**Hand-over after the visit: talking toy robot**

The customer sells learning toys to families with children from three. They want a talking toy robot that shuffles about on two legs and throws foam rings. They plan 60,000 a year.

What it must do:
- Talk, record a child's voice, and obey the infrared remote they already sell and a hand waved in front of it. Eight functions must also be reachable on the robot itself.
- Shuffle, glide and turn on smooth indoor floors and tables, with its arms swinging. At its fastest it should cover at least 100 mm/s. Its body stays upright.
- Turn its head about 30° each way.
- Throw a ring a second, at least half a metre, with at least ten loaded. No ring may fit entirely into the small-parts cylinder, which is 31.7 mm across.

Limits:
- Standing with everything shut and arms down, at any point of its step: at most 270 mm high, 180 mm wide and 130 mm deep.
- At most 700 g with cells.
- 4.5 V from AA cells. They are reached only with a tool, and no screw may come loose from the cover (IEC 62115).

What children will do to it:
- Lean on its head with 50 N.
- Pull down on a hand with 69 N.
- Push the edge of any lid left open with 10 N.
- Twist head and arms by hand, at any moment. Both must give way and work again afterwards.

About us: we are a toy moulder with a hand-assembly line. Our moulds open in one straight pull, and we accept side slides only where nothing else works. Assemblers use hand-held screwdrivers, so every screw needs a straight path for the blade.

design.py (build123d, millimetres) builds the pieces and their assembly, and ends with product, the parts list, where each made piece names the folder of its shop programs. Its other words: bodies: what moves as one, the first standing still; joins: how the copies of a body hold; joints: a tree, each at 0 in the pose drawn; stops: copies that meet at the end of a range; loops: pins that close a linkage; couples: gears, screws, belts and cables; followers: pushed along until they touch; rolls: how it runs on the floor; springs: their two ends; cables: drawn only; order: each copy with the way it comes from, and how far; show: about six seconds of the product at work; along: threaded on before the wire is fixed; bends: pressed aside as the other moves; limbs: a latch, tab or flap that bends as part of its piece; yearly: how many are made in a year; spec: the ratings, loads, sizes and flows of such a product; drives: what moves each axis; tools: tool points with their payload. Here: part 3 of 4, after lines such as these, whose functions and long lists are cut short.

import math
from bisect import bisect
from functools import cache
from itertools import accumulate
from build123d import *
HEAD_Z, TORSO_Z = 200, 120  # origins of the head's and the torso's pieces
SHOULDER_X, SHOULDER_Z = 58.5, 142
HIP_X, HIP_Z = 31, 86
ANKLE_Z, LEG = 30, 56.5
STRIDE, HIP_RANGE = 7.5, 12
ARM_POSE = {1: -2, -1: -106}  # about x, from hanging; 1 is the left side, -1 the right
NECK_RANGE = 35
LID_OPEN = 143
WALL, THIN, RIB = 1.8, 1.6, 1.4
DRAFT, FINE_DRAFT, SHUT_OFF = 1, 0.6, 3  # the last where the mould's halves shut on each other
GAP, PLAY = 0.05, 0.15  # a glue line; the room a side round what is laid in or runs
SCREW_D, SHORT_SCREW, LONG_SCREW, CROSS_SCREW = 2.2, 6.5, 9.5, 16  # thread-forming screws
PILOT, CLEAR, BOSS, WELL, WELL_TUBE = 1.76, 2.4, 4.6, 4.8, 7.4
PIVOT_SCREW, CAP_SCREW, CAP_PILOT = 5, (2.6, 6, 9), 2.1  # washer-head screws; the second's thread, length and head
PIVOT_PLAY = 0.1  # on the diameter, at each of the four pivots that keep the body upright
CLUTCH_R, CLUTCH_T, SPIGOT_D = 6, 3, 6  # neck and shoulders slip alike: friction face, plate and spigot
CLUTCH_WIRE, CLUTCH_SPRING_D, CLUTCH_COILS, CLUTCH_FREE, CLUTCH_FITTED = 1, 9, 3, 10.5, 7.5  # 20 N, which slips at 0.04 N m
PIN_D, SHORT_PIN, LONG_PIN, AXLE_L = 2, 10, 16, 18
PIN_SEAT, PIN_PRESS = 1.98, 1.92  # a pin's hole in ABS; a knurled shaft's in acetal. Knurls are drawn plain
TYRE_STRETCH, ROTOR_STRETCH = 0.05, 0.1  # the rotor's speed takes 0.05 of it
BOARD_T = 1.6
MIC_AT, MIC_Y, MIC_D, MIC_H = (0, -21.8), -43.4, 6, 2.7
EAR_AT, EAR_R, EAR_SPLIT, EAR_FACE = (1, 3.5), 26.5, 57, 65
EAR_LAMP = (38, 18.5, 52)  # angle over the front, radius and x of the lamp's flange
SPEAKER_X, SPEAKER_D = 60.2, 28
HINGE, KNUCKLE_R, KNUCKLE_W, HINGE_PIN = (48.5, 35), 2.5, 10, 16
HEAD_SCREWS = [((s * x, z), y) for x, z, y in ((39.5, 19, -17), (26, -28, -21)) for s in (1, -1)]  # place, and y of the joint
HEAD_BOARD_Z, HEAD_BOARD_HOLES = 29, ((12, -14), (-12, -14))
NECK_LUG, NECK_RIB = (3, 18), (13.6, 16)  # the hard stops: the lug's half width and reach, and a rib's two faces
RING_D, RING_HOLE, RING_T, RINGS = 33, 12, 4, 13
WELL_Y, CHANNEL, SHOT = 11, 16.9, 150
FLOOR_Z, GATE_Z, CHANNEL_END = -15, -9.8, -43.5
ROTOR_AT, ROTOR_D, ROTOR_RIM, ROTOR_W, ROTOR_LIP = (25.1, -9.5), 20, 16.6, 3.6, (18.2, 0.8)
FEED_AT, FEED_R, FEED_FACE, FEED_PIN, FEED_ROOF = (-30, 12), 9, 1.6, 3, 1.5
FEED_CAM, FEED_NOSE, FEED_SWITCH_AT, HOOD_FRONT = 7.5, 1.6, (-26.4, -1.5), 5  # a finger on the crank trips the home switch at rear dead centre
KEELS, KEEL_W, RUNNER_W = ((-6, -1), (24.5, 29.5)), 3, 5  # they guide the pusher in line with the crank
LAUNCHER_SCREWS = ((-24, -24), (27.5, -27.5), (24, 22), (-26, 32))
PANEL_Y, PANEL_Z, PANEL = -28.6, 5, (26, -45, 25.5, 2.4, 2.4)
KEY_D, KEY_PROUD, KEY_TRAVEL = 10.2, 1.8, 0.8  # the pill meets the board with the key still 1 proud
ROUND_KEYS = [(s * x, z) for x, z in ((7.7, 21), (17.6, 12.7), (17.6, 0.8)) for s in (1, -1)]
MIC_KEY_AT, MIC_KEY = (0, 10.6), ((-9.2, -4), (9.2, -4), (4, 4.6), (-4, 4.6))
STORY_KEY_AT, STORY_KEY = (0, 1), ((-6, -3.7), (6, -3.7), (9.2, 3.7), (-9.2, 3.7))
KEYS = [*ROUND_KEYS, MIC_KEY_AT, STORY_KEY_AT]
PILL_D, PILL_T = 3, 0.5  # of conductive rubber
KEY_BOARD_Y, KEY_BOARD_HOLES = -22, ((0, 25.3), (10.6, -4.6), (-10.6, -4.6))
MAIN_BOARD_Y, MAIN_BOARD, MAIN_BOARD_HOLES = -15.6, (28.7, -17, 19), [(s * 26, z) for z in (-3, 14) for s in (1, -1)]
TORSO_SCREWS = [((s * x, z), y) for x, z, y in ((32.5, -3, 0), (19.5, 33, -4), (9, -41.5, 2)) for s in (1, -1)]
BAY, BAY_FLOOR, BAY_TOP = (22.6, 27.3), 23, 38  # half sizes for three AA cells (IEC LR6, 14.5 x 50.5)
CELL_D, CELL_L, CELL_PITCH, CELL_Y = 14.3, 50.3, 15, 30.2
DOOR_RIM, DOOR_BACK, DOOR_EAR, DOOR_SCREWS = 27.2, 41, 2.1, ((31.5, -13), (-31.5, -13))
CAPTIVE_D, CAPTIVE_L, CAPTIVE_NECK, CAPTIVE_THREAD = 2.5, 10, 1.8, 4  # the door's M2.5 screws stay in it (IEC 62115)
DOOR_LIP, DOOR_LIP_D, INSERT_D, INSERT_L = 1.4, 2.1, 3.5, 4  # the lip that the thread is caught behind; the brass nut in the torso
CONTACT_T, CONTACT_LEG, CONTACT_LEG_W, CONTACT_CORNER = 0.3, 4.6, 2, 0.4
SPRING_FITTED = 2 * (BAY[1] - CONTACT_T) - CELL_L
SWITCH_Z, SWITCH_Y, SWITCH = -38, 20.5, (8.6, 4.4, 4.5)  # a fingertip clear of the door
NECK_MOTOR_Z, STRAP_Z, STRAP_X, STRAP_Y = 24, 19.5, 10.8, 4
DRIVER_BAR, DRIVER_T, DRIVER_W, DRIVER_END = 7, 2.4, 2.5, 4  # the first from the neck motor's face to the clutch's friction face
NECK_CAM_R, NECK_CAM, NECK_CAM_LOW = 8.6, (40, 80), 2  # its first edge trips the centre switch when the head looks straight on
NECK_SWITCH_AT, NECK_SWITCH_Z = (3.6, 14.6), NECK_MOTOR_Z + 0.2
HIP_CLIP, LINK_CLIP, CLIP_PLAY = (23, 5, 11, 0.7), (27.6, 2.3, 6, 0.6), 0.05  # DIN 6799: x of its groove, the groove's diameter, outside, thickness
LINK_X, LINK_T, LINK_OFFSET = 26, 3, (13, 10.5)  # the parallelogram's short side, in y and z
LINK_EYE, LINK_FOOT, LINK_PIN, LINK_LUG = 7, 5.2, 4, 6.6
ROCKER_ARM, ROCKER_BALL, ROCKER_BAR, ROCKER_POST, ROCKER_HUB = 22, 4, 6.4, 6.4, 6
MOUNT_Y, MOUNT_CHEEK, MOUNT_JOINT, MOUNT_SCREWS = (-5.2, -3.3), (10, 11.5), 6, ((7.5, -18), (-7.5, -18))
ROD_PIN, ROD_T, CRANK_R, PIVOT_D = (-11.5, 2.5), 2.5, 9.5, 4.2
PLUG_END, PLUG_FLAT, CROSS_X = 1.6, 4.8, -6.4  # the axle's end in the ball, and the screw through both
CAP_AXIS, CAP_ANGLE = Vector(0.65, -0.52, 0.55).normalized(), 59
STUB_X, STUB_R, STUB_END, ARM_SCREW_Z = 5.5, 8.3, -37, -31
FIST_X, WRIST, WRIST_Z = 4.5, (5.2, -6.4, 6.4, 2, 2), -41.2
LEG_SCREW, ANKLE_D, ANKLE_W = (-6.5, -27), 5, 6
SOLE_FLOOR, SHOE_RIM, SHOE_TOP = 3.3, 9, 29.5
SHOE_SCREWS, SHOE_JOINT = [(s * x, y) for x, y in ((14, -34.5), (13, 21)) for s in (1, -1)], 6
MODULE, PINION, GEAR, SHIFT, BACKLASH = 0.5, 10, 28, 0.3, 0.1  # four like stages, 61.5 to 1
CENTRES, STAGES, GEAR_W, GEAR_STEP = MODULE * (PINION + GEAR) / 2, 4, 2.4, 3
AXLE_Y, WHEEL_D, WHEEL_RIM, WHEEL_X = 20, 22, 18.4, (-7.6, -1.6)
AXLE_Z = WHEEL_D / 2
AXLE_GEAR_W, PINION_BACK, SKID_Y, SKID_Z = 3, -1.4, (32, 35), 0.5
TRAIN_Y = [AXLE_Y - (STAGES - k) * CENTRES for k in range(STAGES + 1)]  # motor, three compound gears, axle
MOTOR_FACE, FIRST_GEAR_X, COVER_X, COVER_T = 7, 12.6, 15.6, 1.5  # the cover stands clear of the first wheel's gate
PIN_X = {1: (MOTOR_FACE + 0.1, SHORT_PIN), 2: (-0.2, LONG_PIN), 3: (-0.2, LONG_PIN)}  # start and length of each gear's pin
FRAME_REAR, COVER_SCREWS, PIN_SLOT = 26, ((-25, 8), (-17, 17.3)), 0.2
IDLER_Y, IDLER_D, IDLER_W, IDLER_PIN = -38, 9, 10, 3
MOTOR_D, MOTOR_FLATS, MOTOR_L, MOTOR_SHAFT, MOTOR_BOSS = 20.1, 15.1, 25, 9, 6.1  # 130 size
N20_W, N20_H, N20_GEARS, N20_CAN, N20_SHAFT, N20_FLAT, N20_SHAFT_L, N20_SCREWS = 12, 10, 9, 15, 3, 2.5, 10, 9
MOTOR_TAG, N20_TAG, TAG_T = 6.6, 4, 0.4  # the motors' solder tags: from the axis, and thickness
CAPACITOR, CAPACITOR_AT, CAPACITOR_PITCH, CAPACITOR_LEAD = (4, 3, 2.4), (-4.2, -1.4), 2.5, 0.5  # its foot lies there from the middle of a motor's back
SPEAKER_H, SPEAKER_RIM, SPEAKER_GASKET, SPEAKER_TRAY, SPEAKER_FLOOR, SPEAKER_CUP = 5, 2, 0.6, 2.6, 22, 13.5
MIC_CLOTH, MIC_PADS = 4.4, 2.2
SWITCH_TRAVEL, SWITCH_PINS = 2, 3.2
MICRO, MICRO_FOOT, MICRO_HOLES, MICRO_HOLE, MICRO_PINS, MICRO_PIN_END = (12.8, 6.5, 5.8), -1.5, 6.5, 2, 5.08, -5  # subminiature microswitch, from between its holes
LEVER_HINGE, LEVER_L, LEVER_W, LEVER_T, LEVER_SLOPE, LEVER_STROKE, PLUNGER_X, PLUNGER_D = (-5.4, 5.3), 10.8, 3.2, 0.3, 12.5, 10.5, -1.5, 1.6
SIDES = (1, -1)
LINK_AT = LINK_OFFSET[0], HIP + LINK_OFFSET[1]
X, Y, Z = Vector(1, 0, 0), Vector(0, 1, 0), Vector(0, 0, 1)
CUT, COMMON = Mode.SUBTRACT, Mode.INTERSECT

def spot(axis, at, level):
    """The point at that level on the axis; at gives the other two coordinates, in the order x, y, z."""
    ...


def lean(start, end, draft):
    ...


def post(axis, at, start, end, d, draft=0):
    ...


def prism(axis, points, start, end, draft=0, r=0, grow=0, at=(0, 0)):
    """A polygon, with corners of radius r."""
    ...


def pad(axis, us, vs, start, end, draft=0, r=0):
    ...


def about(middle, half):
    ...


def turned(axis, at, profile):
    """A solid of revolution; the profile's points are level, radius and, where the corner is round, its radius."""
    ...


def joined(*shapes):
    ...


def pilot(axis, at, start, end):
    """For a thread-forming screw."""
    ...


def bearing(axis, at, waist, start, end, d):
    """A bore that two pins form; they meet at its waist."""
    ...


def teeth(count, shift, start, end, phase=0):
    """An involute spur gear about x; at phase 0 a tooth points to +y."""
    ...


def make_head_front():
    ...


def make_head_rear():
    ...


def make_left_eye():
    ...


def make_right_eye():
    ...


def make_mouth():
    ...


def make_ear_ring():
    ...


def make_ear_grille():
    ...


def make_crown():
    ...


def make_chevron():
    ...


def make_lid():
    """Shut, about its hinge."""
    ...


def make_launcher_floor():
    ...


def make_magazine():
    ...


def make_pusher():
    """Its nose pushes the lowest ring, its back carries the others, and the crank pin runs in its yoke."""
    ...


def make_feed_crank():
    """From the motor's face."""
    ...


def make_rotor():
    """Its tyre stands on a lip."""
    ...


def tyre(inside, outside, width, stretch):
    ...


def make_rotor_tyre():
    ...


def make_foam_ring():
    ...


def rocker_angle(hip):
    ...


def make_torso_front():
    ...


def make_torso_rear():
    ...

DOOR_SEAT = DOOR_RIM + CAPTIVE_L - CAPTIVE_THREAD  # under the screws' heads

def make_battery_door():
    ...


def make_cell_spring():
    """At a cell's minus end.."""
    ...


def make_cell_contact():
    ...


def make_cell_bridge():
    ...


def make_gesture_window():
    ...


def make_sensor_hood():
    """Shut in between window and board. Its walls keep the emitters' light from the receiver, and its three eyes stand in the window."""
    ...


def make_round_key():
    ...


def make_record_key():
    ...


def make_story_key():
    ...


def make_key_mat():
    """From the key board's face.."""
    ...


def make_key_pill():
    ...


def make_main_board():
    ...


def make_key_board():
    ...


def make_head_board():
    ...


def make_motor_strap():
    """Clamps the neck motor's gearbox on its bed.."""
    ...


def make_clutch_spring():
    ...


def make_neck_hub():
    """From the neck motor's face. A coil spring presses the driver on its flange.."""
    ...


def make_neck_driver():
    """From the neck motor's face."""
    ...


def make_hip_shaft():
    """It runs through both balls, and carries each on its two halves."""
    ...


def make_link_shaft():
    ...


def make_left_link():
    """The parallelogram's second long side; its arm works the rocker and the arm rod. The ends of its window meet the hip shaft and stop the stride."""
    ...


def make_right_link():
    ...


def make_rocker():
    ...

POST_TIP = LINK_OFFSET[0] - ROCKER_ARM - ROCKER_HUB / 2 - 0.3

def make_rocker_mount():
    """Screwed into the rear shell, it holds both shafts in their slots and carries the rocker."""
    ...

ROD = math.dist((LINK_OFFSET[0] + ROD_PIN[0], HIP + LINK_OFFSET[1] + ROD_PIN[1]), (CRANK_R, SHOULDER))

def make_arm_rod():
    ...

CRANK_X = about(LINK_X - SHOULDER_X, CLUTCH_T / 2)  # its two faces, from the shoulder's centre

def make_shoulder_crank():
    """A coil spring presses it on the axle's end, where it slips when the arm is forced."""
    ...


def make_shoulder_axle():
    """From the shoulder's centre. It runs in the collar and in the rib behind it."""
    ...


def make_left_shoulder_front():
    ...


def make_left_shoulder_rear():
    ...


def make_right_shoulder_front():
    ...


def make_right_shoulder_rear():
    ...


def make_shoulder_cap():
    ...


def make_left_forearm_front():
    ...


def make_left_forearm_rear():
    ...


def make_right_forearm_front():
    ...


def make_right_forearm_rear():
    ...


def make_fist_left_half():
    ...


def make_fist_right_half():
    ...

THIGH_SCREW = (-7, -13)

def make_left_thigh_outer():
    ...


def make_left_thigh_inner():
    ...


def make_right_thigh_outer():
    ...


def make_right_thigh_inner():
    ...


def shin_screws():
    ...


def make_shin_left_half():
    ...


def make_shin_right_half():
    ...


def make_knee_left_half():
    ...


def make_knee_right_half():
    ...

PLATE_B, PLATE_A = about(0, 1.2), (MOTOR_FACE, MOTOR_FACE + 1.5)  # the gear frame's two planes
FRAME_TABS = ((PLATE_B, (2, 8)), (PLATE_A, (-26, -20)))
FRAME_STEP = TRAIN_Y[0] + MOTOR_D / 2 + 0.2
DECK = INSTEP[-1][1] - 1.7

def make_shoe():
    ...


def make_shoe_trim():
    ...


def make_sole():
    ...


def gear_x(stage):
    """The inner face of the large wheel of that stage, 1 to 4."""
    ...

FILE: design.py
def make_gear_frame():
    """Carries the motor, the gear pins, the axle and the ankle.."""
    low, top, step = SOLE_FLOOR + GAP, AXLE_Z + MOTOR_FLATS / 2 + 1.2, FRAME_STEP
    link = (LINK_OFFSET[0], ANKLE_Z + LINK_OFFSET[1])
    with BuildPart() as frame:
        horn = [(link[0] + 2, DECK - GAP), (link[0] + 2.6, link[1]), (link[0] - 1.8, link[1] + 2), (-3, ANKLE_Z + 2.6), (-5.2, top + 2)]  # up to the ankle and the link's pin
        add(prism("x", [(step + 0.2, low), (FRAME_REAR, low), (FRAME_REAR, 16), (22, DECK - GAP), *horn, (step + 2, top), (step + 0.2, top)], *PLATE_B))
        add(prism("x", [(-29, low), (step + 1.5, low), (step + 1.5, top), (-22, top), (-29, 13)], *PLATE_A))
        add(prism("z", [(PLATE_B[0], step + 0.2), (PLATE_A[0] + 0.5, step), (PLATE_A[0] + 0.5, step + 1.55), (PLATE_B[0], step + 1.8)], low, top))
        for xs, ys in FRAME_TABS:
            add(pad("x", ys, (1.8, low + 0.5), *xs))
        for s in SIDES:
            add(post("x", (0, ANKLE_Z), 0, s * ANKLE_W, ANKLE_D + 3.6, DRAFT))
            add(post("x", link, 0, s * (HIP_X - LINK_X - LINK_T / 2 - 0.2), LINK_LUG, DRAFT))
        add(post("x", (0, ANKLE_Z), -ANKLE_W - 0.1, 10, ANKLE_D + PIVOT_PLAY, -FINE_DRAFT), mode=CUT)  # tapered like the shin's boss
        add(bearing("x", link, 0, -10, 10, LINK_PIN + PIVOT_PLAY), mode=CUT)
        for stage in (1, 2, 3):
            at, root = (TRAIN_Y[stage], AXLE_Z), PLATE_A[0] if stage == 1 else 0
            add(post("x", at, gear_x(stage + 1) - 0.7, root, 4.2, -DRAFT) if stage > 1 else post("x", at, gear_x(2) - 0.7, root + 0.5, 4.2))
            add(post("x", at, PIN_X[stage][0] - 2 * GAP, 12, PIN_SEAT), mode=CUT)
        add(post("x", (AXLE_Y, AXLE_Z), 0, gear_x(STAGES) + GEAR_W - AXLE_GEAR_W - 0.1, 5.4, DRAFT))
        add(post("x", (AXLE_Y, AXLE_Z), 0, -4.2, 5.4, DRAFT))
        add(bearing("x", (AXLE_Y, AXLE_Z), 0, -10, 10, PIN_D + 0.1), mode=CUT)
        add(post("x", (TRAIN_Y[0], AXLE_Z), PLATE_A[0], 10, MOTOR_BOSS + 0.1), mode=CUT)
        for at in COVER_SCREWS:
            add(post("x", at, COVER_X, PLATE_A[0] + 0.5, BOSS - 0.2, -DRAFT))
            add(pilot("x", at, COVER_X, PLATE_A[1]), mode=CUT)
    return frame.part


def pin_seat(at, end, slot):
    """Blind, so that the pin is shut in; longer by slot along the gear train."""
    d = PIN_D + 0.04
    if not slot:
        return post("x", at, 0, end, d)
    return joined(pad("x", about(at[0], slot / 2), about(at[1], d / 2), 0, end), *[post("x", (y, at[1]), 0, end, d) for y in about(at[0], slot / 2)])


def make_gear_cover():
    with BuildPart() as cover:
        add(prism("x", [(-28, 4.5), (10, 7), (13.5, 9), (13.5, 13), (10, 15), (-15, 19.8), (-19, 19.8), (-28, 11)], COVER_X, COVER_X + COVER_T, r=1.5))
        for stage in (1, 2, 3):
            at = (TRAIN_Y[stage], AXLE_Z)
            add(post("x", at, gear_x(stage) + GEAR_W + 0.1, COVER_X + 0.5, 4.1, -FINE_DRAFT))
            if (end := sum(PIN_X[stage]) + GAP) > COVER_X + COVER_T:
                add(post("x", at, COVER_X + COVER_T, end + 1, 4.2, DRAFT))
            add(pin_seat(at, end, PIN_SLOT * (stage != 2)), mode=CUT)  # the middle pin locates the cover; the outer two lie in slots
        add(post("x", (TRAIN_Y[0], AXLE_Z), 0, 20, 3), mode=CUT)
        for at in COVER_SCREWS:
            add(post("x", at, 0, 20, CLEAR), mode=CUT)
    return cover.part


def make_motor_pinion():
    with BuildPart() as pinion:
        add(teeth(PINION, SHIFT, PINION_BACK, GEAR_W + 0.1))
        add(post("x", (0, 0), -5, 5, PIN_PRESS), mode=CUT)
    return pinion.part


def make_compound_gear():
    with BuildPart() as gear:
        add(teeth(GEAR, -SHIFT, 0, GEAR_W, 180 / GEAR))
        add(teeth(PINION, SHIFT, -GEAR_STEP - 0.6, 0))
        add(post("x", (0, 0), -5, 5, PIN_D + 0.1), mode=CUT)
    return gear.part


def make_axle_gear():
    with BuildPart() as gear:
        add(teeth(GEAR, -SHIFT, GEAR_W - AXLE_GEAR_W, GEAR_W, 180 / GEAR))
        add(post("x", (0, 0), GEAR_W, GEAR_W + 2.2, 4))
        add(post("x", (0, 0), -5, 5, PIN_PRESS), mode=CUT)
    return gear.part


def make_drive_wheel():
    (outer, inner), r = WHEEL_X, WHEEL_RIM / 2
    with BuildPart() as wheel:
        add(turned("x", (0, 0), [(outer - 1.9, PIN_PRESS / 2), (outer - 1.9, 2.5), (outer, 2.6), (outer, r), (inner, r), (inner, r - 1.3), (outer + THIN, r - 1.4),
                                 (outer + THIN, 2.6), (-4.3, 2.5), (-4.3, PIN_PRESS / 2 + 0.3), (-4.6, PIN_PRESS / 2)]))
    return wheel.part


def make_wheel_tyre():
    return tyre(WHEEL_RIM, WHEEL_D, WHEEL_X[1] - WHEEL_X[0], TYRE_STRETCH)


def make_idler():
    half, r, pin = IDLER_W / 2, IDLER_D / 2, IDLER_PIN / 2
    with BuildPart() as idler:
        add(turned("x", (0, 0), [(-half - 3, 0), (-half - 3, pin), (-half, pin), (-half, pin + 0.1), (-1, pin + 0.15), (-1, r - 1.45), (-half, r - 1.4), (-half, r - 0.1), (0, r),
                                 (half, r - 0.1), (half, r - 1.4), (1, r - 1.45), (1, pin + 0.15), (half, pin + 0.1), (half, pin), (half + 3, pin), (half + 3, 0)]))
    return idler.part


# ================= Bought parts, to their sizes
def rod_of(d, start, end, edge=0.2):
    with BuildPart() as pin:
        add(post("z", (0, 0), start, end, d))
        chamfer(pin.edges().filter_by(GeomType.CIRCLE), edge)
    return pin.part


def pan_screw(d, length, head, high, point):
    with BuildPart() as screw:
        add(turned("z", (0, 0), [(-length, 0), (-length, d / 2 - point * 0.5), (point - length, d / 2), (0, d / 2), (0, head / 2), (high * 0.58, head / 2), (high, head / 3), (high, 0)]))
        for turn in (0, 90):
            with Locations(Location((0, 0, high), (0, 0, turn))):
                Box(d, d / 4.5, high, mode=CUT)
    return screw.part


def washer(bore, outside, t):
    with BuildPart() as disc:
        add(post("z", (0, 0), 0, t, outside))
        add(post("z", (0, 0), 0, t, bore), mode=CUT)
    return disc.part


def make_screw(length):
    return pan_screw(SCREW_D, length, 4.2, 1.83, 1.76)


def make_pivot_screw():
    return pan_screw(SCREW_D, PIVOT_SCREW, 6, 1.4, 1)


def make_cap_screw():
    return pan_screw(*CAP_SCREW, 1.6, 1.2)


def make_door_screw():
    """Its shank is necked down behind the thread."""
    with BuildPart() as screw:
        add(pan_screw(CAPTIVE_D, CAPTIVE_L, 5, 2, 0.4))
        add(post("z", (0, 0), 0, CAPTIVE_THREAD - CAPTIVE_L, 5) - post("z", (0, 0), 0, -CAPTIVE_L, CAPTIVE_NECK), mode=CUT)
    return screw.part


def make_door_nut():
    return washer(CAPTIVE_D, INSERT_D, -INSERT_L)


def make_motor_screw():
    return pan_screw(1.6, 3, 3.2, 1.3, 0.3)


def make_pin(length):
    return rod_of(PIN_D, 0, length)


def make_motor_shaft():
    return rod_of(PIN_D, -2.5, MOTOR_SHAFT)


def make_clip(groove, outside, t):
    with BuildPart() as clip:
        add(washer(groove, outside, t))
        add(pad("z", (0, outside), about(0, 0.42 * groove), 0, t), mode=CUT)
    return clip.part


def make_motor():
    with BuildPart() as motor:
        for shrink, start, end in ((0, 0, 5 - MOTOR_L), (0.5, 5 - MOTOR_L, -MOTOR_L)):
            add(post("z", (0, 0), start, end, MOTOR_D - 2 * shrink) & pad("z", about(0, 12), about(0, MOTOR_FLATS / 2 - shrink), start, end))
        fillet(motor.faces().sort_by(Axis.Z)[-1].edges(), 0.9)
        add(post("z", (0, 0), 1.6, -MOTOR_L - 1.5, MOTOR_BOSS))
        add(post("z", (0, 0), 2, -2.6, PIN_D + 0.04), mode=CUT)
        for s in SIDES:
            add(pad("z", about(s * MOTOR_TAG, TAG_T / 2), about(0, 1), -MOTOR_L, -MOTOR_L - 3))
    return motor.part


def make_gear_motor():
    end = -N20_GEARS - N20_CAN
    with BuildPart() as motor:
        for start, stop in ((0, -1.5), (1 - N20_GEARS, -N20_GEARS)):
            add(pad("z", about(0, N20_W / 2), about(0, N20_H / 2), start, stop))
        for s in SIDES:
            add(post("z", (s * (N20_W / 2 - 1.1), s * (1.1 - N20_H / 2)), -0.5, 0.5 - N20_GEARS, 2))
            add(pad("z", about(s * N20_TAG, TAG_T / 2), about(0, 0.9), end, end - 3))
        add(post("z", (-1.8, -1.8), 0.8 - N20_GEARS, 4 - N20_GEARS, 5.8))
        add(post("z", (0, 0), 0, 0.8, 4))
        add(post("z", (0, 0), -N20_GEARS, end, N20_W) & pad("z", about(0, 7), about(0, N20_H / 2), -N20_GEARS, end))
        add(post("z", (0, 0), end, end - 1, 5))
        add(post("z", (0, 0), 2, -2, N20_SHAFT + 0.06), mode=CUT)
        for x in about(0, N20_SCREWS / 2):
            add(post("z", (x, 0), 0, -2, 1.6), mode=CUT)
    return motor.part


def make_gear_motor_shaft():
    with BuildPart() as shaft:
        add(post("z", (0, 0), -4.5, N20_SHAFT_L, N20_SHAFT))
        add(pad("z", about(0, 2), (N20_FLAT - N20_SHAFT / 2, 3), 1, N20_SHAFT_L), mode=CUT)
        with BuildSketch(Plane.XY.offset(-4.5)):
            Circle(3.3)
            with PolarLocations(3.5, 22):
                Rectangle(0.9, 0.5)
        extrude(amount=2.8)
    return shaft.part

def make_capacitor(tag):
    """From a motor's back. It quenches the brushes' sparks; its leads are spread, and lap the tags."""
    (wide, high, t), (foot, level), lap = CAPACITOR, CAPACITOR_AT, tag - (TAG_T + CAPACITOR_LEAD) / 2 - GAP
    with BuildPart() as capacitor:
        add(pad("y", about(0, wide / 2), about(level, t / 2), foot, foot - high, r=1))
        for s in SIDES:
            with BuildLine(Plane.XY.offset(level)) as lead:
                FilletPolyline((s * lap, 0.5), (s * lap, -1.3), (s * CAPACITOR_PITCH / 2, foot - 0.5), radius=0.8)
            with BuildSketch(Plane(lead.line @ 0, z_dir=lead.line % 0)):
                Circle(CAPACITOR_LEAD / 2)
            sweep(path=lead.line)
    return capacitor.part


def make_speaker_basket():
    a, b, g = SPEAKER_D / 2 - SPEAKER_RIM - 0.8, SPEAKER_FLOOR / 2, -SPEAKER_GASKET
    with BuildPart() as basket:
        with BuildSketch(Plane.XZ):
            with BuildLine():
                Polyline((0, -SPEAKER_TRAY), (b, -SPEAKER_TRAY), (a, g), (SPEAKER_D / 2, g), (SPEAKER_D / 2, g - 0.5), (a + 0.5, g - 0.5), (b + 0.4, -SPEAKER_TRAY - 0.5),
                         (0, -SPEAKER_TRAY - 0.5), close=True)
            make_face()
        revolve(axis=Axis.Z)
        with PolarLocations((SPEAKER_CUP + SPEAKER_FLOOR) / 4, 6):
            Cylinder(1.1, 20, mode=CUT)
        add(post("z", (0, 0), -SPEAKER_H, -SPEAKER_TRAY, SPEAKER_CUP))
        fillet(basket.edges().group_by(Axis.Z)[0], 0.5)
    return basket.part


def make_speaker_cone():
    a, g, c = SPEAKER_D / 2 - SPEAKER_RIM, -SPEAKER_GASKET, SPEAKER_CUP * 0.36
    roll, low = 0.07 * SPEAKER_D, -SPEAKER_TRAY + 0.6
    with BuildPart() as cone:
        with BuildSketch(Plane.XZ):
            with BuildLine():
                for up in (0, 0.25):
                    Line((a - 0.02, g + up), (a - 0.8, g + up))
                    ThreePointArc((a - 0.8, g + up), (a - 0.8 - roll / 2, g + up + 0.1 * roll), (a - 0.8 - roll, g + up))
                    Line((a - 0.8 - roll, g + up), (c, low + up))
                    ThreePointArc((c, low + up), (c / 2, low + up + 0.19 * c), (0, low + up + 0.25 * c))
                Line((a - 0.02, g), (a - 0.02, g + 0.25))
                Line((0, low + 0.25 * c), (0, low + 0.25 * c + 0.25))
            make_face()
        revolve(axis=Axis.Z)
    return cone.part


def make_speaker_gasket():
    with BuildPart() as gasket:
        add(post("z", (0, 0), 0, -SPEAKER_GASKET, SPEAKER_D))
        add(post("z", (0, 0), 0, -SPEAKER_GASKET, SPEAKER_D - 2 * SPEAKER_RIM), mode=CUT)
    return gasket.part


SPEAKER_PADS = [(s * SPEAKER_CUP / 10, -(SPEAKER_FLOOR + SPEAKER_CUP) / 4, -SPEAKER_TRAY - 1.3) for s in SIDES]


def make_speaker_terminals():
    with BuildPart() as terminals:
        add(pad("z", about(0, SPEAKER_CUP * 0.19), about(SPEAKER_PADS[0][1], (SPEAKER_FLOOR - SPEAKER_CUP) / 4 - 0.3), -SPEAKER_TRAY - 0.5, -SPEAKER_TRAY - 1.1))
        for x, y, z in SPEAKER_PADS:
            add(post("z", (x, y), z, z + 0.2, SPEAKER_CUP * 0.16))
    return terminals.part


def make_microphone():
    with BuildPart() as capsule:
        add(rod_of(MIC_D, 0, -MIC_H, 0.2))
        add(post("z", (0, 0), 0, 0.2, MIC_CLOTH))
        for x in about(0, MIC_PADS / 2):
            add(post("z", (x, 0), -MIC_H, -MIC_H - 0.2, 1.3))
    return capsule.part


def make_lamp():
    with BuildPart() as lamp:
        add(turned("z", (0, 0), [(0, 0), (0, 1.9), (1, 1.9), (1, 1.5), (5.2, 1.5, 1.4), (5.2, 0)]))
        for s in SIDES:
            add(pad("z", about(s * 1.25, 0.25), about(0, 0.25), 0, -4))
    return lamp.part


def make_cell():
    with BuildPart() as cell:
        add(turned("z", (0, 0), [(0, 0), (0, CELL_D / 2, 0.5), (CELL_L - 1.2, CELL_D / 2, 0.5), (CELL_L - 1.2, 2.55), (CELL_L, 2.55), (CELL_L, 0)]))
    return cell.part


def make_switch():
    long, wide, high = SWITCH
    with BuildPart() as body:
        add(pad("z", about(0, long / 2 - 0.2), about(0, wide / 2 - 0.2), 0, high))
        add(pad("z", about(0, long / 2), about(0, wide / 2), 0.8, high))
        add(pad("z", about(0, SWITCH_TRAVEL + 0.1), about(0, 0.85), high - 1, high), mode=CUT)
        for x in (-SWITCH_TRAVEL, 0, SWITCH_TRAVEL):
            add(pad("z", about(x, 0.3), about(0, 0.2), 0.8, -SWITCH_PINS))
        for x in about(0, long / 2 - 0.2):
            add(pad("z", about(x, 0.15), about(0, 0.55), 1, -3))
    return body.part


def make_switch_lever():
    with BuildPart() as lever:
        add(pad("z", (-SWITCH_TRAVEL, 0), about(0, 0.75), SWITCH[2] - 0.95, SWITCH[2] + 4))
    return lever.part


def make_microswitch():
    (long, high, t), middle = MICRO, MICRO[2] / 2
    with BuildPart() as case:
        add(pad("z", about(0, long / 2), (MICRO_FOOT, MICRO_FOOT + high), 0, t))
        chamfer(case.edges().filter_by(Axis.Z), 0.4)
        add([post("z", (x, 0), 0, t, MICRO_HOLE) for x in about(0, MICRO_HOLES / 2)], mode=CUT)
        add(pad("z", about(PLUNGER_X, PLUNGER_D / 2 + 0.45), (2.2, high), *about(middle, PLUNGER_D / 2 + 0.05)), mode=CUT)
        add(post("z", LEVER_HINGE, *about(middle, LEVER_W / 2 + 0.1), 1.3), mode=CUT)
    return case.part


def make_microswitch_lever():
    """Released, with the plunger under it."""
    (x, y), levels = LEVER_HINGE, about(MICRO[2] / 2, LEVER_W / 2)
    with BuildPart() as lever:
        add(post("z", LEVER_HINGE, *levels, 1.2))
        add(Pos(x, y) * Rot(0, 0, LEVER_SLOPE) * pad("z", (0, LEVER_L), about(0, LEVER_T / 2), *levels))
        add(post("y", (PLUNGER_X, MICRO[2] / 2), 4, y + lean(x, PLUNGER_X, LEVER_SLOPE) - 0.1, PLUNGER_D))
    return lever.part


def make_microswitch_terminals():
    with BuildPart() as terminals:
        add([pad("z", about(x, 0.25), (MICRO_PIN_END, MICRO_FOOT), *about(MICRO[2] / 2, 0.6)) for x in (-MICRO_PINS, 0, MICRO_PINS)])
    return terminals.part


# ================= Places. Of a pair, copy 1 is on the left and copy 2 on the right.
IN_HEAD, IN_TORSO = Pos(0, 0, HEAD_Z), Pos(0, 0, TORSO_Z)
IN_EAR = {s: IN_HEAD * Pos(0, *EAR_AT) * Rot(0, 0, 90 - 90 * s) for s in SIDES}
IN_ARM = {s: Pos(s * SHOULDER_X, 0, SHOULDER_Z) * Rot(ARM_POSE[s], 0, 0) for s in SIDES}
IN_LEG = {s: Pos(s * HIP_X, 0, HIP_Z) * Rot(-s * STRIDE, 0, 0) for s in SIDES}
IN_LINK = {s: Pos(s * LINK_X, LINK_OFFSET[0], HIP_Z + LINK_OFFSET[1]) * Rot(-s * STRIDE, 0, 0) for s in SIDES}
IN_FOOT = {s: Pos(s * HIP_X, -s * LEG * math.sin(math.radians(STRIDE)), 0) for s in SIDES}
IN_ROCKER = Pos(0, LINK_OFFSET[0] - ROCKER_ARM * math.cos(math.radians(STRIDE)), HIP_Z + LINK_OFFSET[1]) * Rot(0, -rocker_angle(STRIDE), 0)
IN_AXLE = {s: IN_ARM[s] * Rot(0, 0, 90 - 90 * s) for s in SIDES}
ON_HIP_SHAFT, ON_LINK_SHAFT = (0, HIP_Z), (LINK_OFFSET[0], HIP_Z + LINK_OFFSET[1])
ROD_X = LINK_X - (LINK_T + ROD_T) / 2 - PLAY
SOLE_SCREW_Z = SHOE_JOINT - WALL
CLIP_WAY = (Z - Y).normalized()  # a hip's clip goes on from there


def facing(at, way, x_dir=None):
    return Plane(origin=at, z_dir=way, x_dir=x_dir).location


def point(place, *at):
    return (place * Pos(*at)).position


def rod_foot(side):
    return point(IN_LINK[side], side * (ROD_X - LINK_X), *ROD_PIN)


def crank_angle(side):
    to = rod_foot(side) - Vector(side * ROD_X, 0, SHOULDER_Z)
    return math.degrees(math.atan2(to.Z, to.Y) + math.acos((to.length ** 2 + CRANK_R ** 2 - ROD ** 2) / (2 * to.length * CRANK_R)))


IN_CRANK = {s: Pos(s * SHOULDER_X, 0, SHOULDER_Z) * Rot(crank_angle(s), 0, 0) * Rot(0, 90 - 90 * s, 0) for s in SIDES}


def rod_head(side):
    return point(IN_CRANK[side], ROD_X - SHOULDER_X, CRANK_R, 0)


def lamp_place(side):
    angle, radius, x = EAR_LAMP
    return IN_HEAD * Pos(side * x, *EAR_AT) * Rot(90 - angle, 0, 0) * Pos(0, 0, radius) * Rot(0, 0, 90)


def spring_place(k):
    """The middle cell lies with its minus end up."""
    return IN_TORSO * Pos(k * CELL_PITCH, CELL_Y, 0) * Rot(0, 0 if k else 180, 0) * Pos(0, 0, CONTACT_T - BAY[1])


def contact_place(x, end):
    return IN_TORSO * Pos(x, CELL_Y, end * BAY[1]) * Rot(0, 90 + 90 * end, 0)


ROTOR_MOTOR = IN_HEAD * facing((*ROTOR_AT, GATE_Z + THIN), -Z, Y)
FEED_MOTOR = IN_HEAD * facing((*FEED_AT, FEED_FACE), -Z, Y)
NECK_MOTOR = IN_TORSO * Pos(0, 0, NECK_MOTOR_Z)
FOOT_MOTOR = {s: IN_FOOT[s] * facing((MOTOR_FACE, TRAIN_Y[0], AXLE_Z), X, Y) for s in SIDES}
ON_MAIN_BOARD = IN_TORSO * facing((0, MAIN_BOARD_Y, 0), Y, -X)
ON_KEY_BOARD = IN_TORSO * facing((0, KEY_BOARD_Y + BOARD_T, 0), -Y, X)
ON_HEAD_BOARD = IN_HEAD * Pos(0, 0, HEAD_BOARD_Z)
ON_LID = IN_HEAD * Pos(0, *HINGE) * Rot(-LID_OPEN, 0, 0)
ON_SWITCH = IN_TORSO * facing((0, SWITCH_Y - SWITCH[2], SWITCH_Z), Y, X)
ON_SPEAKER = IN_EAR[1] * facing((SPEAKER_X, 0, 0), X, Y)
ON_MICROPHONE = IN_HEAD * facing((MIC_AT[0], MIC_Y, MIC_AT[1]), -Y, X)
ON_SPRING = {s: IN_AXLE[s] * facing((CRANK_X[0], 0, 0), -X) for s in SIDES} | {0: NECK_MOTOR * Pos(0, 0, DRIVER_BAR + CLUTCH_T)}  # 0 is the neck's
ON_MICROSWITCH = {"Neck": IN_TORSO * Pos(*NECK_SWITCH_AT, NECK_SWITCH_Z) * Rot(0, 0, 180),
                  "Feed": IN_HEAD * Pos(*FEED_SWITCH_AT, GATE_Z + THIN + MICRO[2]) * Rot(0, 180, 0)}
RING_COLOURS = {"Red ring": "#e8335a", "Yellow ring": "#f5d53a", "Green ring": "#9ccb3b", "Teal ring": "#1f8f94"}


def lever_press(name):
    """How far its cam presses a microswitch's lever, in degrees."""
    edge = math.radians(NECK_CAM[1])
    cam, r = {"Neck": (point(NECK_MOTOR, NECK_CAM_R * math.cos(edge), NECK_CAM_R * math.sin(edge), 0), 0.02),
              "Feed": (point(IN_HEAD, FEED_AT[0], FEED_AT[1] - FEED_CAM + FEED_NOSE, 0), FEED_NOSE)}[name]
    x, y, _ = point(ON_MICROSWITCH[name].inverse(), *cam) - Vector(*LEVER_HINGE)
    return round(LEVER_SLOPE - math.degrees(math.atan2(y, x) - math.asin((r + LEVER_T / 2) / math.hypot(x, y))), 1)


def lever_place(name):
    return ON_MICROSWITCH[name] * Pos(*LEVER_HINGE) * Rot(0, 0, -lever_press(name)) * Pos(-Vector(*LEVER_HINGE))


def ring_places(first):
    return [IN_HEAD * Pos(0, WELL_Y, FLOOR_Z + k * RING_T) for k in range(first, RINGS, len(RING_COLOURS))]


if __name__ == "__main__":
    short_screw, long_screw = make_screw(SHORT_SCREW), make_screw(LONG_SCREW)
    ear_ring, ear_grille, ring, lamp = make_ear_ring(), make_ear_grille(), make_foam_ring(), make_lamp()
    motor, motor_shaft, gear_motor, gear_motor_shaft = make_motor(), make_motor_shaft(), make_gear_motor(), make_gear_motor_shaft()
    round_key, cell, cell_contact, cell_bridge, cell_spring = make_round_key(), make_cell(), make_cell_contact(), make_cell_bridge(), make_cell_spring()
    arm_rod, crank, shoulder_axle, cap = make_arm_rod(), make_shoulder_crank(), make_shoulder_axle(), make_shoulder_cap()
    hip_clip, link_clip, clutch_spring = make_clip(*HIP_CLIP[1:]), make_clip(*LINK_CLIP[1:]), make_clutch_spring()
    motor_screw, pivot_screw, cap_screw, cross_screw = make_motor_screw(), make_pivot_screw(), make_cap_screw(), make_screw(CROSS_SCREW)
    wide_capacitor, narrow_capacitor = make_capacitor(MOTOR_TAG), make_capacitor(N20_TAG)
    door_screw, door_nut, pill = make_door_screw(), make_door_nut(), make_key_pill()
    microswitch, lever, terminals = make_microswitch(), make_microswitch_lever(), make_microswitch_terminals()
    fist_left, fist_right = make_fist_left_half(), make_fist_right_half()
    shin_left, shin_right, knee_left, knee_right = make_shin_left_half(), make_shin_right_half(), make_knee_left_half(), make_knee_right_half()
    shoe, trim, sole, frame, cover = make_shoe(), make_shoe_trim(), make_sole(), make_gear_frame(), make_gear_cover()
    pinion, compound, axle_gear, wheel, wheel_tyre, idler = make_motor_pinion(), make_compound_gear(), make_axle_gear(), make_drive_wheel(), make_wheel_tyre(), make_idler()
    short_pin, long_pin, axle = make_pin(SHORT_PIN), make_pin(LONG_PIN), make_pin(AXLE_L)
    key_y, rotor_z = PANEL_Y + WALL, FLOOR_Z + 0.3 + ROTOR_LIP[1]
    assembly = Compound(children=[
        IN_TORSO * make_torso_rear(),  # Torso rear-1
        IN_TORSO * make_torso_front(),  # Torso front-1
        *[IN_TORSO * facing(spot("y", at, joint + WALL), Y) * long_screw for at, joint in TORSO_SCREWS],  # Torso screw
        IN_TORSO * make_gesture_window(),  # Gesture window-1
        IN_TORSO * make_sensor_hood(),  # Sensor hood-1
        *[IN_TORSO * Pos(spot("y", at, key_y)) * round_key for at in ROUND_KEYS],  # Round key
        IN_TORSO * Pos(spot("y", MIC_KEY_AT, key_y)) * make_record_key(),  # Record key-1
        IN_TORSO * Pos(spot("y", STORY_KEY_AT, key_y)) * make_story_key(),  # Story key-1
        IN_TORSO * Pos(0, KEY_BOARD_Y, 0) * make_key_mat(),  # Key mat-1
        *[IN_TORSO * facing(spot("y", at, KEY_BOARD_Y - KEY_TRAVEL), -Y) * pill for at in KEYS],  # Key pill
        ON_KEY_BOARD * make_key_board(),  # Key board-1
        *[IN_TORSO * facing(spot("y", at, KEY_BOARD_Y + BOARD_T), Y) * short_screw for at in KEY_BOARD_HOLES],  # Key board screw
        ON_MAIN_BOARD * make_main_board(),  # Main board-1
        *[IN_TORSO * facing(spot("y", at, MAIN_BOARD_Y + BOARD_T), Y) * short_screw for at in MAIN_BOARD_HOLES],  # Main board screw
        *[contact_place(-end * CELL_PITCH, end) * cell_contact for end in SIDES],  # Cell contact
        *[contact_place(end * CELL_PITCH / 2, end) * cell_bridge for end in SIDES],  # Cell bridge
        *[spring_place(k) * cell_spring for k in (-1, 0, 1)],  # Cell spring
        *[spring_place(k) * Pos(0, 0, SPRING_FITTED) * cell for k in (-1, 0, 1)],  # Cell
        IN_TORSO * make_battery_door(),  # Battery door-1
        *[IN_TORSO * facing(spot("y", at, DOOR_SEAT), Y) * door_screw for at in DOOR_SCREWS],  # Door screw
        *[IN_TORSO * facing(spot("y", at, DOOR_RIM), Y) * door_nut for at in DOOR_SCREWS],  # Door nut
        ON_SWITCH * make_switch(),  # Switch-1
        ON_SWITCH * make_switch_lever(),  # Switch lever-1
        NECK_MOTOR * gear_motor,  # Neck motor-1
        NECK_MOTOR * gear_motor_shaft,  # Neck motor shaft-1
        NECK_MOTOR * make_neck_hub(),  # Neck hub-1
        NECK_MOTOR * make_neck_driver(),  # Neck driver-1
        *[place * clutch_spring for place in ON_SPRING.values()],  # Clutch spring
        ON_SPRING[0] * Pos(0, 0, CLUTCH_FITTED) * cap_screw,  # Clutch screw-1
        *[place * microswitch for place in ON_MICROSWITCH.values()],  # Home switch
        *[lever_place(name) * lever for name in ON_MICROSWITCH],  # Home switch lever
        *[place * terminals for place in ON_MICROSWITCH.values()],  # Home switch terminals
        IN_TORSO * Pos(0, 0, STRAP_Z) * make_motor_strap(),  # Motor strap-1
        *[IN_TORSO * facing((s * STRAP_X, STRAP_Y - THIN, STRAP_Z), -Y) * short_screw for s in SIDES],  # Strap screw

        IN_HEAD * make_head_front(),  # Head front-1
        IN_HEAD * make_head_rear(),  # Head rear-1
        *[IN_HEAD * facing(spot("y", at, joint + WALL), Y) * long_screw for at, joint in HEAD_SCREWS],  # Head screw
        IN_HEAD * make_left_eye(),  # Left eye-1
        IN_HEAD * make_right_eye(),  # Right eye-1
        IN_HEAD * make_mouth(),  # Mouth-1
        ON_MICROPHONE * make_microphone(),  # Microphone-1
        *[IN_EAR[s] * ear_ring for s in SIDES],  # Ear ring
        *[IN_EAR[s] * ear_grille for s in SIDES],  # Ear grille
        *[lamp_place(s) * lamp for s in SIDES],  # Ear lamp
        ON_SPEAKER * make_speaker_basket(),  # Speaker basket-1
        ON_SPEAKER * make_speaker_cone(),  # Speaker cone-1
        ON_SPEAKER * make_speaker_gasket(),  # Speaker gasket-1
        ON_SPEAKER * make_speaker_terminals(),  # Speaker terminals-1
        IN_HEAD * make_crown(),  # Crown-1
        IN_HEAD * make_chevron(),  # Chevron-1
        ON_HEAD_BOARD * make_head_board(),  # Head board-1
        *[ON_HEAD_BOARD * facing((*at, 0), -Z) * short_screw for at in HEAD_BOARD_HOLES],  # Head board screw
        ON_LID * make_lid(),  # Lid-1
        IN_HEAD * facing((-HINGE_PIN / 2, *HINGE), X) * long_pin,  # Hinge pin-1
        IN_HEAD * make_launcher_floor(),  # Launcher floor-1
        IN_HEAD * make_magazine(),  # Magazine-1
        *[IN_HEAD * facing((*at, FLOOR_Z - WALL), -Z) * short_screw for at in LAUNCHER_SCREWS],  # Launcher screw
        IN_HEAD * make_pusher(),  # Pusher-1
        FEED_MOTOR * gear_motor,  # Feed motor-1
        FEED_MOTOR * Rot(0, 0, -90) * gear_motor_shaft,  # Feed motor shaft-1
        *[FEED_MOTOR * Pos(x, 0, FEED_ROOF) * motor_screw for x in about(0, N20_SCREWS / 2)],  # Feed motor screw
        IN_HEAD * Pos(*FEED_AT, FEED_FACE) * make_feed_crank(),  # Feed crank-1
        ROTOR_MOTOR * motor,  # Rotor motor-1
        ROTOR_MOTOR * motor_shaft,  # Rotor motor shaft-1
        IN_HEAD * Pos(*ROTOR_AT, rotor_z) * make_rotor(),  # Rotor-1
        IN_HEAD * Pos(*ROTOR_AT, rotor_z) * make_rotor_tyre(),  # Rotor tyre-1
        *[place * ring for place in ring_places(0)],  # Red ring
        *[place * ring for place in ring_places(1)],  # Yellow ring
        *[place * ring for place in ring_places(2)],  # Green ring
        *[place * ring for place in ring_places(3)],  # Teal ring

        facing((0, *ON_HIP_SHAFT), X) * make_hip_shaft(),  # Hip shaft-1
        facing((0, *ON_LINK_SHAFT), X) * make_link_shaft(),  # Link shaft-1
        *[facing((s * (HIP_CLIP[0] + CLIP_PLAY / 2), *ON_HIP_SHAFT), X * s, -CLIP_WAY) * hip_clip for s in SIDES],  # Hip clip
        *[facing((s * (LINK_CLIP[0] + CLIP_PLAY / 2), *ON_LINK_SHAFT), X * s, -Z) * link_clip for s in SIDES],  # Clip
        IN_LINK[1] * make_left_link(),  # Left link-1
        IN_LINK[-1] * make_right_link(),  # Right link-1
        IN_ROCKER * make_rocker(),  # Rocker-1
        IN_TORSO * make_rocker_mount(),  # Rocker mount-1
        *[IN_TORSO * facing(spot("y", at, MOUNT_JOINT - WALL), -Y) * long_screw for at in MOUNT_SCREWS],  # Mount screw
        IN_TORSO * facing((0, POST_TIP, LINK_AT[1]), -Y) * cap_screw,  # Rocker screw-1
        *[facing(rod_foot(s), rod_head(s) - rod_foot(s), X) * arm_rod for s in SIDES],  # Arm rod
        *[facing(end(s) - X * s * (ROD_T / 2 + PLAY), -X * s) * pivot_screw for s in SIDES for end in (rod_foot, rod_head)],  # Pivot screw
        *[IN_CRANK[s] * crank for s in SIDES],  # Shoulder crank
        *[IN_AXLE[s] * shoulder_axle for s in SIDES],  # Shoulder axle
        *[ON_SPRING[s] * Pos(0, 0, CLUTCH_FITTED) * cap_screw for s in SIDES],  # Shoulder screw
        *[IN_ARM[s] * facing((s * CROSS_X, PLUG_FLAT + GAP + WALL, 0), Y) * cross_screw for s in SIDES],  # Arm screw

        IN_ARM[1] * make_left_shoulder_front(),  # Left shoulder front-1
        IN_ARM[1] * make_left_shoulder_rear(),  # Left shoulder rear-1
        IN_ARM[-1] * make_right_shoulder_front(),  # Right shoulder front-1
        IN_ARM[-1] * make_right_shoulder_rear(),  # Right shoulder rear-1
        *[IN_ARM[s] * facing((0, 0, 0), (s * CAP_AXIS.X, CAP_AXIS.Y, CAP_AXIS.Z)) * cap for s in SIDES],  # Shoulder cap
        IN_ARM[1] * make_left_forearm_front(),  # Left forearm front-1
        IN_ARM[1] * make_left_forearm_rear(),  # Left forearm rear-1
        IN_ARM[-1] * make_right_forearm_front(),  # Right forearm front-1
        IN_ARM[-1] * make_right_forearm_rear(),  # Right forearm rear-1
        *[IN_ARM[s] * facing((s * STUB_X, WALL, ARM_SCREW_Z), Y) * long_screw for s in SIDES],  # Forearm screw
        *[IN_ARM[s] * Pos(s * FIST_X, 0, 0) * fist_left for s in SIDES],  # Fist left half
        *[IN_ARM[s] * Pos(s * FIST_X, 0, 0) * fist_right for s in SIDES],  # Fist right half

        IN_LEG[1] * make_left_thigh_inner(),  # Left thigh inner-1
        IN_LEG[1] * make_left_thigh_outer(),  # Left thigh outer-1
        IN_LEG[-1] * make_right_thigh_inner(),  # Right thigh inner-1
        IN_LEG[-1] * make_right_thigh_outer(),  # Right thigh outer-1
        *[IN_LEG[s] * facing((-WALL, *THIGH_SCREW), -X) * long_screw for s in SIDES],  # Thigh screw
        *[IN_LEG[s] * shin_left for s in SIDES],  # Shin left half
        *[IN_LEG[s] * shin_right for s in SIDES],  # Shin right half
        *[IN_LEG[s] * facing((joint - WALL, *at), -X) * long_screw for s in SIDES for at, joint in shin_screws()],  # Shin screw
        *[IN_LEG[s] * knee_left for s in SIDES],  # Knee left half
        *[IN_LEG[s] * knee_right for s in SIDES],  # Knee right half

        *[IN_FOOT[s] * sole for s in SIDES],  # Sole
        *[IN_FOOT[s] * shoe for s in SIDES],  # Shoe
        *[IN_FOOT[s] * trim for s in SIDES],  # Shoe trim
        *[IN_FOOT[s] * facing((*at, SOLE_SCREW_Z), -Z) * long_screw for s in SIDES for at in SHOE_SCREWS],  # Sole screw
        *[IN_FOOT[s] * frame for s in SIDES],  # Gear frame
        *[IN_FOOT[s] * cover for s in SIDES],  # Gear cover
        *[IN_FOOT[s] * facing((COVER_X + COVER_T, *at), X) * short_screw for s in SIDES for at in COVER_SCREWS],  # Cover screw
        *[FOOT_MOTOR[s] * motor for s in SIDES],  # Foot motor
        *[FOOT_MOTOR[s] * motor_shaft for s in SIDES],  # Foot motor shaft
        *[IN_FOOT[s] * Pos(FIRST_GEAR_X, TRAIN_Y[0], AXLE_Z) * pinion for s in SIDES],  # Motor pinion
        *[IN_FOOT[s] * facing((PIN_X[1][0], TRAIN_Y[1], AXLE_Z), X) * short_pin for s in SIDES],  # Short gear pin
        *[IN_FOOT[s] * facing((PIN_X[k][0], TRAIN_Y[k], AXLE_Z), X) * long_pin for s in SIDES for k in (2, 3)],  # Long gear pin
        *[IN_FOOT[s] * Pos(gear_x(k), TRAIN_Y[k], AXLE_Z) * compound for s in SIDES for k in (1, 2, 3)],  # Compound gear
        *[IN_FOOT[s] * Pos(gear_x(STAGES), AXLE_Y, AXLE_Z) * axle_gear for s in SIDES],  # Axle gear
        *[IN_FOOT[s] * facing((WHEEL_X[0] - 1.9, AXLE_Y, AXLE_Z), X) * axle for s in SIDES],  # Axle
        *[IN_FOOT[s] * Pos(0, AXLE_Y, AXLE_Z) * wheel for s in SIDES],  # Drive wheel
        *[IN_FOOT[s] * facing((WHEEL_X[0], AXLE_Y, AXLE_Z), X) * wheel_tyre for s in SIDES],  # Wheel tyre
        *[IN_FOOT[s] * Pos(0, IDLER_Y, IDLER_D / 2) * idler for s in SIDES],  # Idler

        *[place * Pos(0, 0, -MOTOR_L) * wide_capacitor for place in (*FOOT_MOTOR.values(), ROTOR_MOTOR)],  # Wide capacitor
        *[place * Pos(0, 0, -N20_GEARS - N20_CAN) * narrow_capacitor for place in (NECK_MOTOR, FEED_MOTOR)],  # Narrow capacitor
    ])


# ================= The product
WHITE, BLACK, TURQUOISE, SILVER, BLUE = "#f1f2f2 plastic", "#121316 plastic", "#4cc6d4 plastic", "silver paint", "#1f86d6 plastic"
MADE = {
    ("ABS", WHITE): ("Head front", "Head rear", "Torso front", "Torso rear", "Left thigh inner", "Left thigh outer", "Right thigh inner", "Right thigh outer", "Sole", "Motor strap",
                     "Rocker mount", "Neck driver", "Shoulder crank"),
    ("ABS", BLACK): ("Mouth", "Ear grille", "Round key", "Record key", "Story key", "Fist left half", "Fist right half", "Shoe", "Launcher floor", "Magazine", "Gear frame", "Gear cover",
                     "Sensor hood"),
    ("ABS", TURQUOISE): ("Lid", "Left eye", "Right eye", "Battery door", "Left forearm front", "Left forearm rear", "Right forearm front", "Right forearm rear",
                         "Shin left half", "Shin right half"),
    ("ABS", SILVER): ("Crown", "Left shoulder front", "Left shoulder rear", "Right shoulder front", "Right shoulder rear", "Shoulder cap", "Knee left half", "Knee right half", "Shoe trim"),
    ("PC", BLUE): ("Chevron", "Ear ring", "Gesture window"),
    ("acetal (POM)", WHITE): ("Pusher", "Feed crank", "Rotor", "Neck hub", "Left link", "Right link", "Rocker", "Arm rod", "Shoulder axle", "Motor pinion", "Compound gear",
                              "Axle gear", "Drive wheel", "Idler"),
    ("rubber", "black rubber"): ("Rotor tyre", "Wheel tyre"),
    ("silicone", "light grey rubber"): ("Key mat",),
    ("steel DC01", "nickel"): ("Cell contact", "Cell bridge"),
    ("spring steel", "nickel"): ("Cell spring",),
    ("spring steel", "zinc steel"): ("Clutch spring",),
    ("cold-heading steel C10C", "zinc steel"): ("Hip shaft", "Link shaft"),
    ("FR4", "green plastic"): ("Main board", "Key board", "Head board"),
}
pieces = {name: {"folder": name.lower().replace(" ", "_"), "material": material, "finish": finish} for (material, finish), names in MADE.items() for name in names}
pieces |= {name: {"folder": "foam_ring", "material": "foam", "finish": colour + " plastic"} for name, colour in RING_COLOURS.items()}
for length, places in ((SHORT_SCREW, ("Key board", "Main board", "Head board", "Strap", "Launcher", "Cover")), (LONG_SCREW, ("Torso", "Head", "Mount", "Forearm", "Thigh", "Shin", "Sole")),
                       (CROSS_SCREW, ("Arm",))):
    pieces |= {f"{place} screw": {"bought": f"TAPPING {SCREW_D}x{length}"} for place in places}
for name in ("Foot", "Rotor"):
    sold = {"bought": "small brushed DC motor 130, 6 V, 12500 rpm, knurled shaft", "material": "steel", "finish": "zinc steel"}
    pieces |= {f"{name} motor": sold | {"grams": 16.6}, f"{name} motor shaft": sold | {"grams": 0.27}}
for name, rpm in (("Neck", 15), ("Feed", 100)):
    sold = {"bought": f"micro metal gear motor N20, 6 V, {rpm} rpm", "material": "steel", "finish": "zinc steel"}
    tapped = [{"male": False, "d": 1.6, "pitch": 0.35, "from": [x, 0, 0], "to": [x, 0, -1.5]} for x in about(0, N20_SCREWS / 2)]
    pieces |= {f"{name} motor": sold | {"grams": 8.5, "threads": tapped}, f"{name} motor shaft": sold | {"grams": 1.5}}
for name, tag in (("Wide", MOTOR_TAG), ("Narrow", N20_TAG)):
    pieces[f"{name} capacitor"] = {"bought": f"suppression capacitor 100 nF 50 V X7R, radial, tinned leads spread for {2 * tag}", "material": "tinned copper",
                                   "finish": "#d9a13b plastic", "grams": 0.15}
SLIDE_SWITCH, LOUDSPEAKER = "slide switch SPDT, 8.6 x 4.4, 2 mm travel, lever 4", "small loudspeaker 28 x 5, 8 ohm, 0.5 W"
MICROSWITCH = "subminiature microswitch with lever, 13 x 6, 3 A, PCB"

pieces |= {
    "Switch": {"bought": SLIDE_SWITCH, "material": "steel", "finish": "zinc steel", "grams": 0.37},
    "Switch lever": {"bought": SLIDE_SWITCH, "material": "PA6", "finish": "black plastic", "grams": 0.04},
    "Home switch": {"bought": MICROSWITCH, "material": "pbt", "finish": "black plastic", "grams": 0.45},
    "Home switch lever": {"bought": MICROSWITCH, "material": "stainless steel 301", "finish": "stainless steel", "grams": 0.1},
    "Home switch terminals": {"bought": MICROSWITCH, "material": "brass", "finish": "silver-plated", "grams": 0.066},
    "Speaker basket": {"bought": LOUDSPEAKER, "material": "zinc steel", "finish": "zinc steel", "grams": 5.2},
    "Speaker cone": {"bought": LOUDSPEAKER, "material": "paper or polyester film", "finish": "black", "grams": 0.16, "flexible": True},
    "Speaker gasket": {"bought": LOUDSPEAKER, "material": "grey board", "finish": "grey", "grams": 0.08},
    "Speaker terminals": {"bought": LOUDSPEAKER, "material": "epoxy board with solder pads", "finish": "green", "grams": 0.03},
    "Microphone": {"bought": "electret microphone 6027, 6 mm, with solder pads", "material": "aluminium", "finish": "aluminium", "grams": 0.25},
    "Ear lamp": {"bought": "LED 3"}, "Cell": {"bought": "CELL AA", "grams": 23}, "Clip": {"bought": f"DIN6799 {LINK_CLIP[1]}"}, "Hip clip": {"bought": f"DIN6799 {HIP_CLIP[1]}"},
    "Key pill": {"bought": f"conductive carbon rubber contact pill {PILL_D} x {PILL_T}", "material": "silicone", "finish": "black rubber", "grams": 0.005},
    "Door nut": {"bought": f"INSERT M{CAPTIVE_D}x{INSERT_L}"},
    "Door screw": {"bought": f"captive pan-head screw M{CAPTIVE_D} x {CAPTIVE_L}, necked shank, thread {CAPTIVE_THREAD} long", "material": "steel", "finish": "zinc steel", "grams": 0.5,
                   "threads": [{"male": True, "d": CAPTIVE_D, "pitch": 0.45, "from": [0, 0, CAPTIVE_THREAD - CAPTIVE_L], "to": [0, 0, -CAPTIVE_L]}]},
    "Feed motor screw": {"bought": "ISO7045 M1.6x3"}, "Hinge pin": {"bought": f"knurled hinge pin {PIN_D} x {HINGE_PIN}", "material": "steel", "finish": "zinc steel", "grams": 0.39},
    "Short gear pin": {"bought": f"ISO2338 {PIN_D}x{SHORT_PIN}"}, "Long gear pin": {"bought": f"ISO2338 {PIN_D}x{LONG_PIN}"},
    "Axle": {"bought": f"knurled toy axle {PIN_D} x {AXLE_L}", "material": "steel", "finish": "zinc steel", "grams": 0.44},
}
for places, (d, length, head), grams in ((("Pivot",), (SCREW_D, PIVOT_SCREW, 6), 0.3), (("Clutch", "Shoulder", "Rocker"), CAP_SCREW, 0.9)):
    pieces |= {f"{place} screw": {"bought": f"washer-head thread-forming screw {d} x {length}, head {head}", "material": "steel", "finish": "zinc steel", "grams": grams,
                                  "threads": [{"male": True, "d": d, "pitch": round(-0.45 * d, 2), "from": [0, 0, 0], "to": [0, 0, -length]}]} for place in places}


def one(*names, n=1):
    return [f"{name}-{n}" for name in names]


def run(name, count, n=1):
    """The n-th lot of count copies."""
    return [f"{name}-{(n - 1) * count + k + 1}" for k in range(count)]


def xyz(*vectors):
    return [round(v, 4) for v in sum(map(Vector, vectors), Vector())]


def hinge(name, on, at, axis, **more):
    """A joint has the name of the body that it moves, unless it says another."""
    return {"name": name, "type": "hinge", "on": on, "moves": name, "at": xyz(at), "axis": xyz(axis), **more}


def slide(name, on, at, axis, travel, **more):
    return hinge(name, on, at, axis, range=travel, **more) | {"type": "slide"}


def put(copies, way=None, travel=30):
    return {"put": [copies] if isinstance(copies, str) else copies} | ({"from": xyz(way), "travel": travel} if way is not None else {})


def carry(copies, *moves):
    return put(copies) | {"path": [xyz(move) for move in moves]}


def group(name, *steps):
    return {"group": name, "steps": list(steps)}


STACK = [f"{name}-{k + 1}" for k in range(RINGS) for name in RING_COLOURS][:RINGS]
HOME_SWITCH = ("Home switch", "Home switch lever", "Home switch terminals")
SPEAKER = one("Speaker basket", "Speaker cone", "Speaker gasket", "Speaker terminals")
NECK_STOP = round(math.degrees(math.asin(NECK_RIB[0] / math.hypot(*NECK_LUG)) - math.atan2(*NECK_LUG)), 1)
SPRUNG = {"Cell bridge-2": "Cell spring-1", "Cell bridge-1": "Cell spring-2", "Cell contact-2": "Cell spring-3"}
KEY_CAPS = run("Round key", len(ROUND_KEYS)) + one("Record key", "Story key")
bodies = {
    "torso": one("Torso rear", "Torso front"),
    "neck": one("Neck hub", "Neck motor shaft", "Clutch screw"),
    "head": one("Head front", "Head rear", "Left eye", "Right eye", "Mouth", "Microphone", "Crown", "Chevron", "Head board", "Hinge pin", "Launcher floor", "Magazine",
                "Feed motor", "Rotor motor", "Neck driver") + run("Head screw", 4) + run("Launcher screw", 4) + SPEAKER + STACK[1:] + one("Home switch", "Home switch terminals", n=2)
    + [copy for name in ("Ear ring", "Ear grille", "Ear lamp", "Head board screw", "Feed motor screw") for copy in run(name, 2)] + ["Wide capacitor-3", "Narrow capacitor-2"],
    "lid": one("Lid"), "rotor": one("Rotor", "Rotor tyre", "Rotor motor shaft"), "feeder": one("Feed crank", "Feed motor shaft"), "pusher": one("Pusher"), "shot": STACK[:1],
    "rocker": one("Rocker"), "switch": one("Switch lever"), **{f"key {k + 1}": [copy] for k, copy in enumerate(KEY_CAPS)},
    "neck sensor": one("Home switch lever"), "feed sensor": one("Home switch lever", n=2),
}
joints = [
    hinge("neck", "torso", point(NECK_MOTOR, 0, 0, 0), Z, range=[-NECK_RANGE, NECK_RANGE]),
    hinge("head", "neck", point(NECK_MOTOR, 0, 0, N20_SHAFT_L), Z, range=[-NECK_STOP, NECK_STOP], holds_by=one("Neck hub", "Neck driver")),  # slips when forced
    hinge("lid", "head", point(IN_HEAD, 0, *HINGE), X, range=[0, LID_OPEN], holds_by="hand"),
    hinge("rotor", "head", ROTOR_MOTOR.position, Z),
    hinge("feeder", "head", FEED_MOTOR.position, Z),
    slide("pusher", "head", point(IN_HEAD, FEED_AT[0], KEELS[1][0], FLOOR_Z), -Y, [0, 2 * FEED_R]),
    slide("shot", "head", ring_places(0)[0].position, -Y, [0, SHOT], loose=True),  # the pusher feeds the ring and the rotor throws it
    hinge("rocker", "torso", IN_ROCKER.position, Y) | {"type": "turn-slide"},
    slide("switch", "torso", ON_SWITCH.position, X, [0, SWITCH_TRAVEL]),
    *[slide(f"key {k + 1}", "torso", point(IN_TORSO, x, PANEL_Y, z), Y, [0, KEY_TRAVEL]) for k, (x, z) in enumerate(KEYS)],
    *[hinge(f"{name.lower()} sensor", on, point(place, *LEVER_HINGE, MICRO[2] / 2), point(place, 0, 0, -1) - place.position, range=[-lever_press(name), LEVER_STROKE - lever_press(name)])
      for on, (name, place) in zip(("torso", "head"), ON_MICROSWITCH.items())],
]
springs = [{"copy": f"Clutch spring-{n}", "from": [plate, xyz(place.position)], "to": [spigot, xyz(point(place, 0, 0, CLUTCH_FITTED))]}
           for n, (plate, spigot), place in zip((1, 2, 3), (("left crank", "left arm"), ("right crank", "right arm"), ("head", "neck")), ON_SPRING.values())]
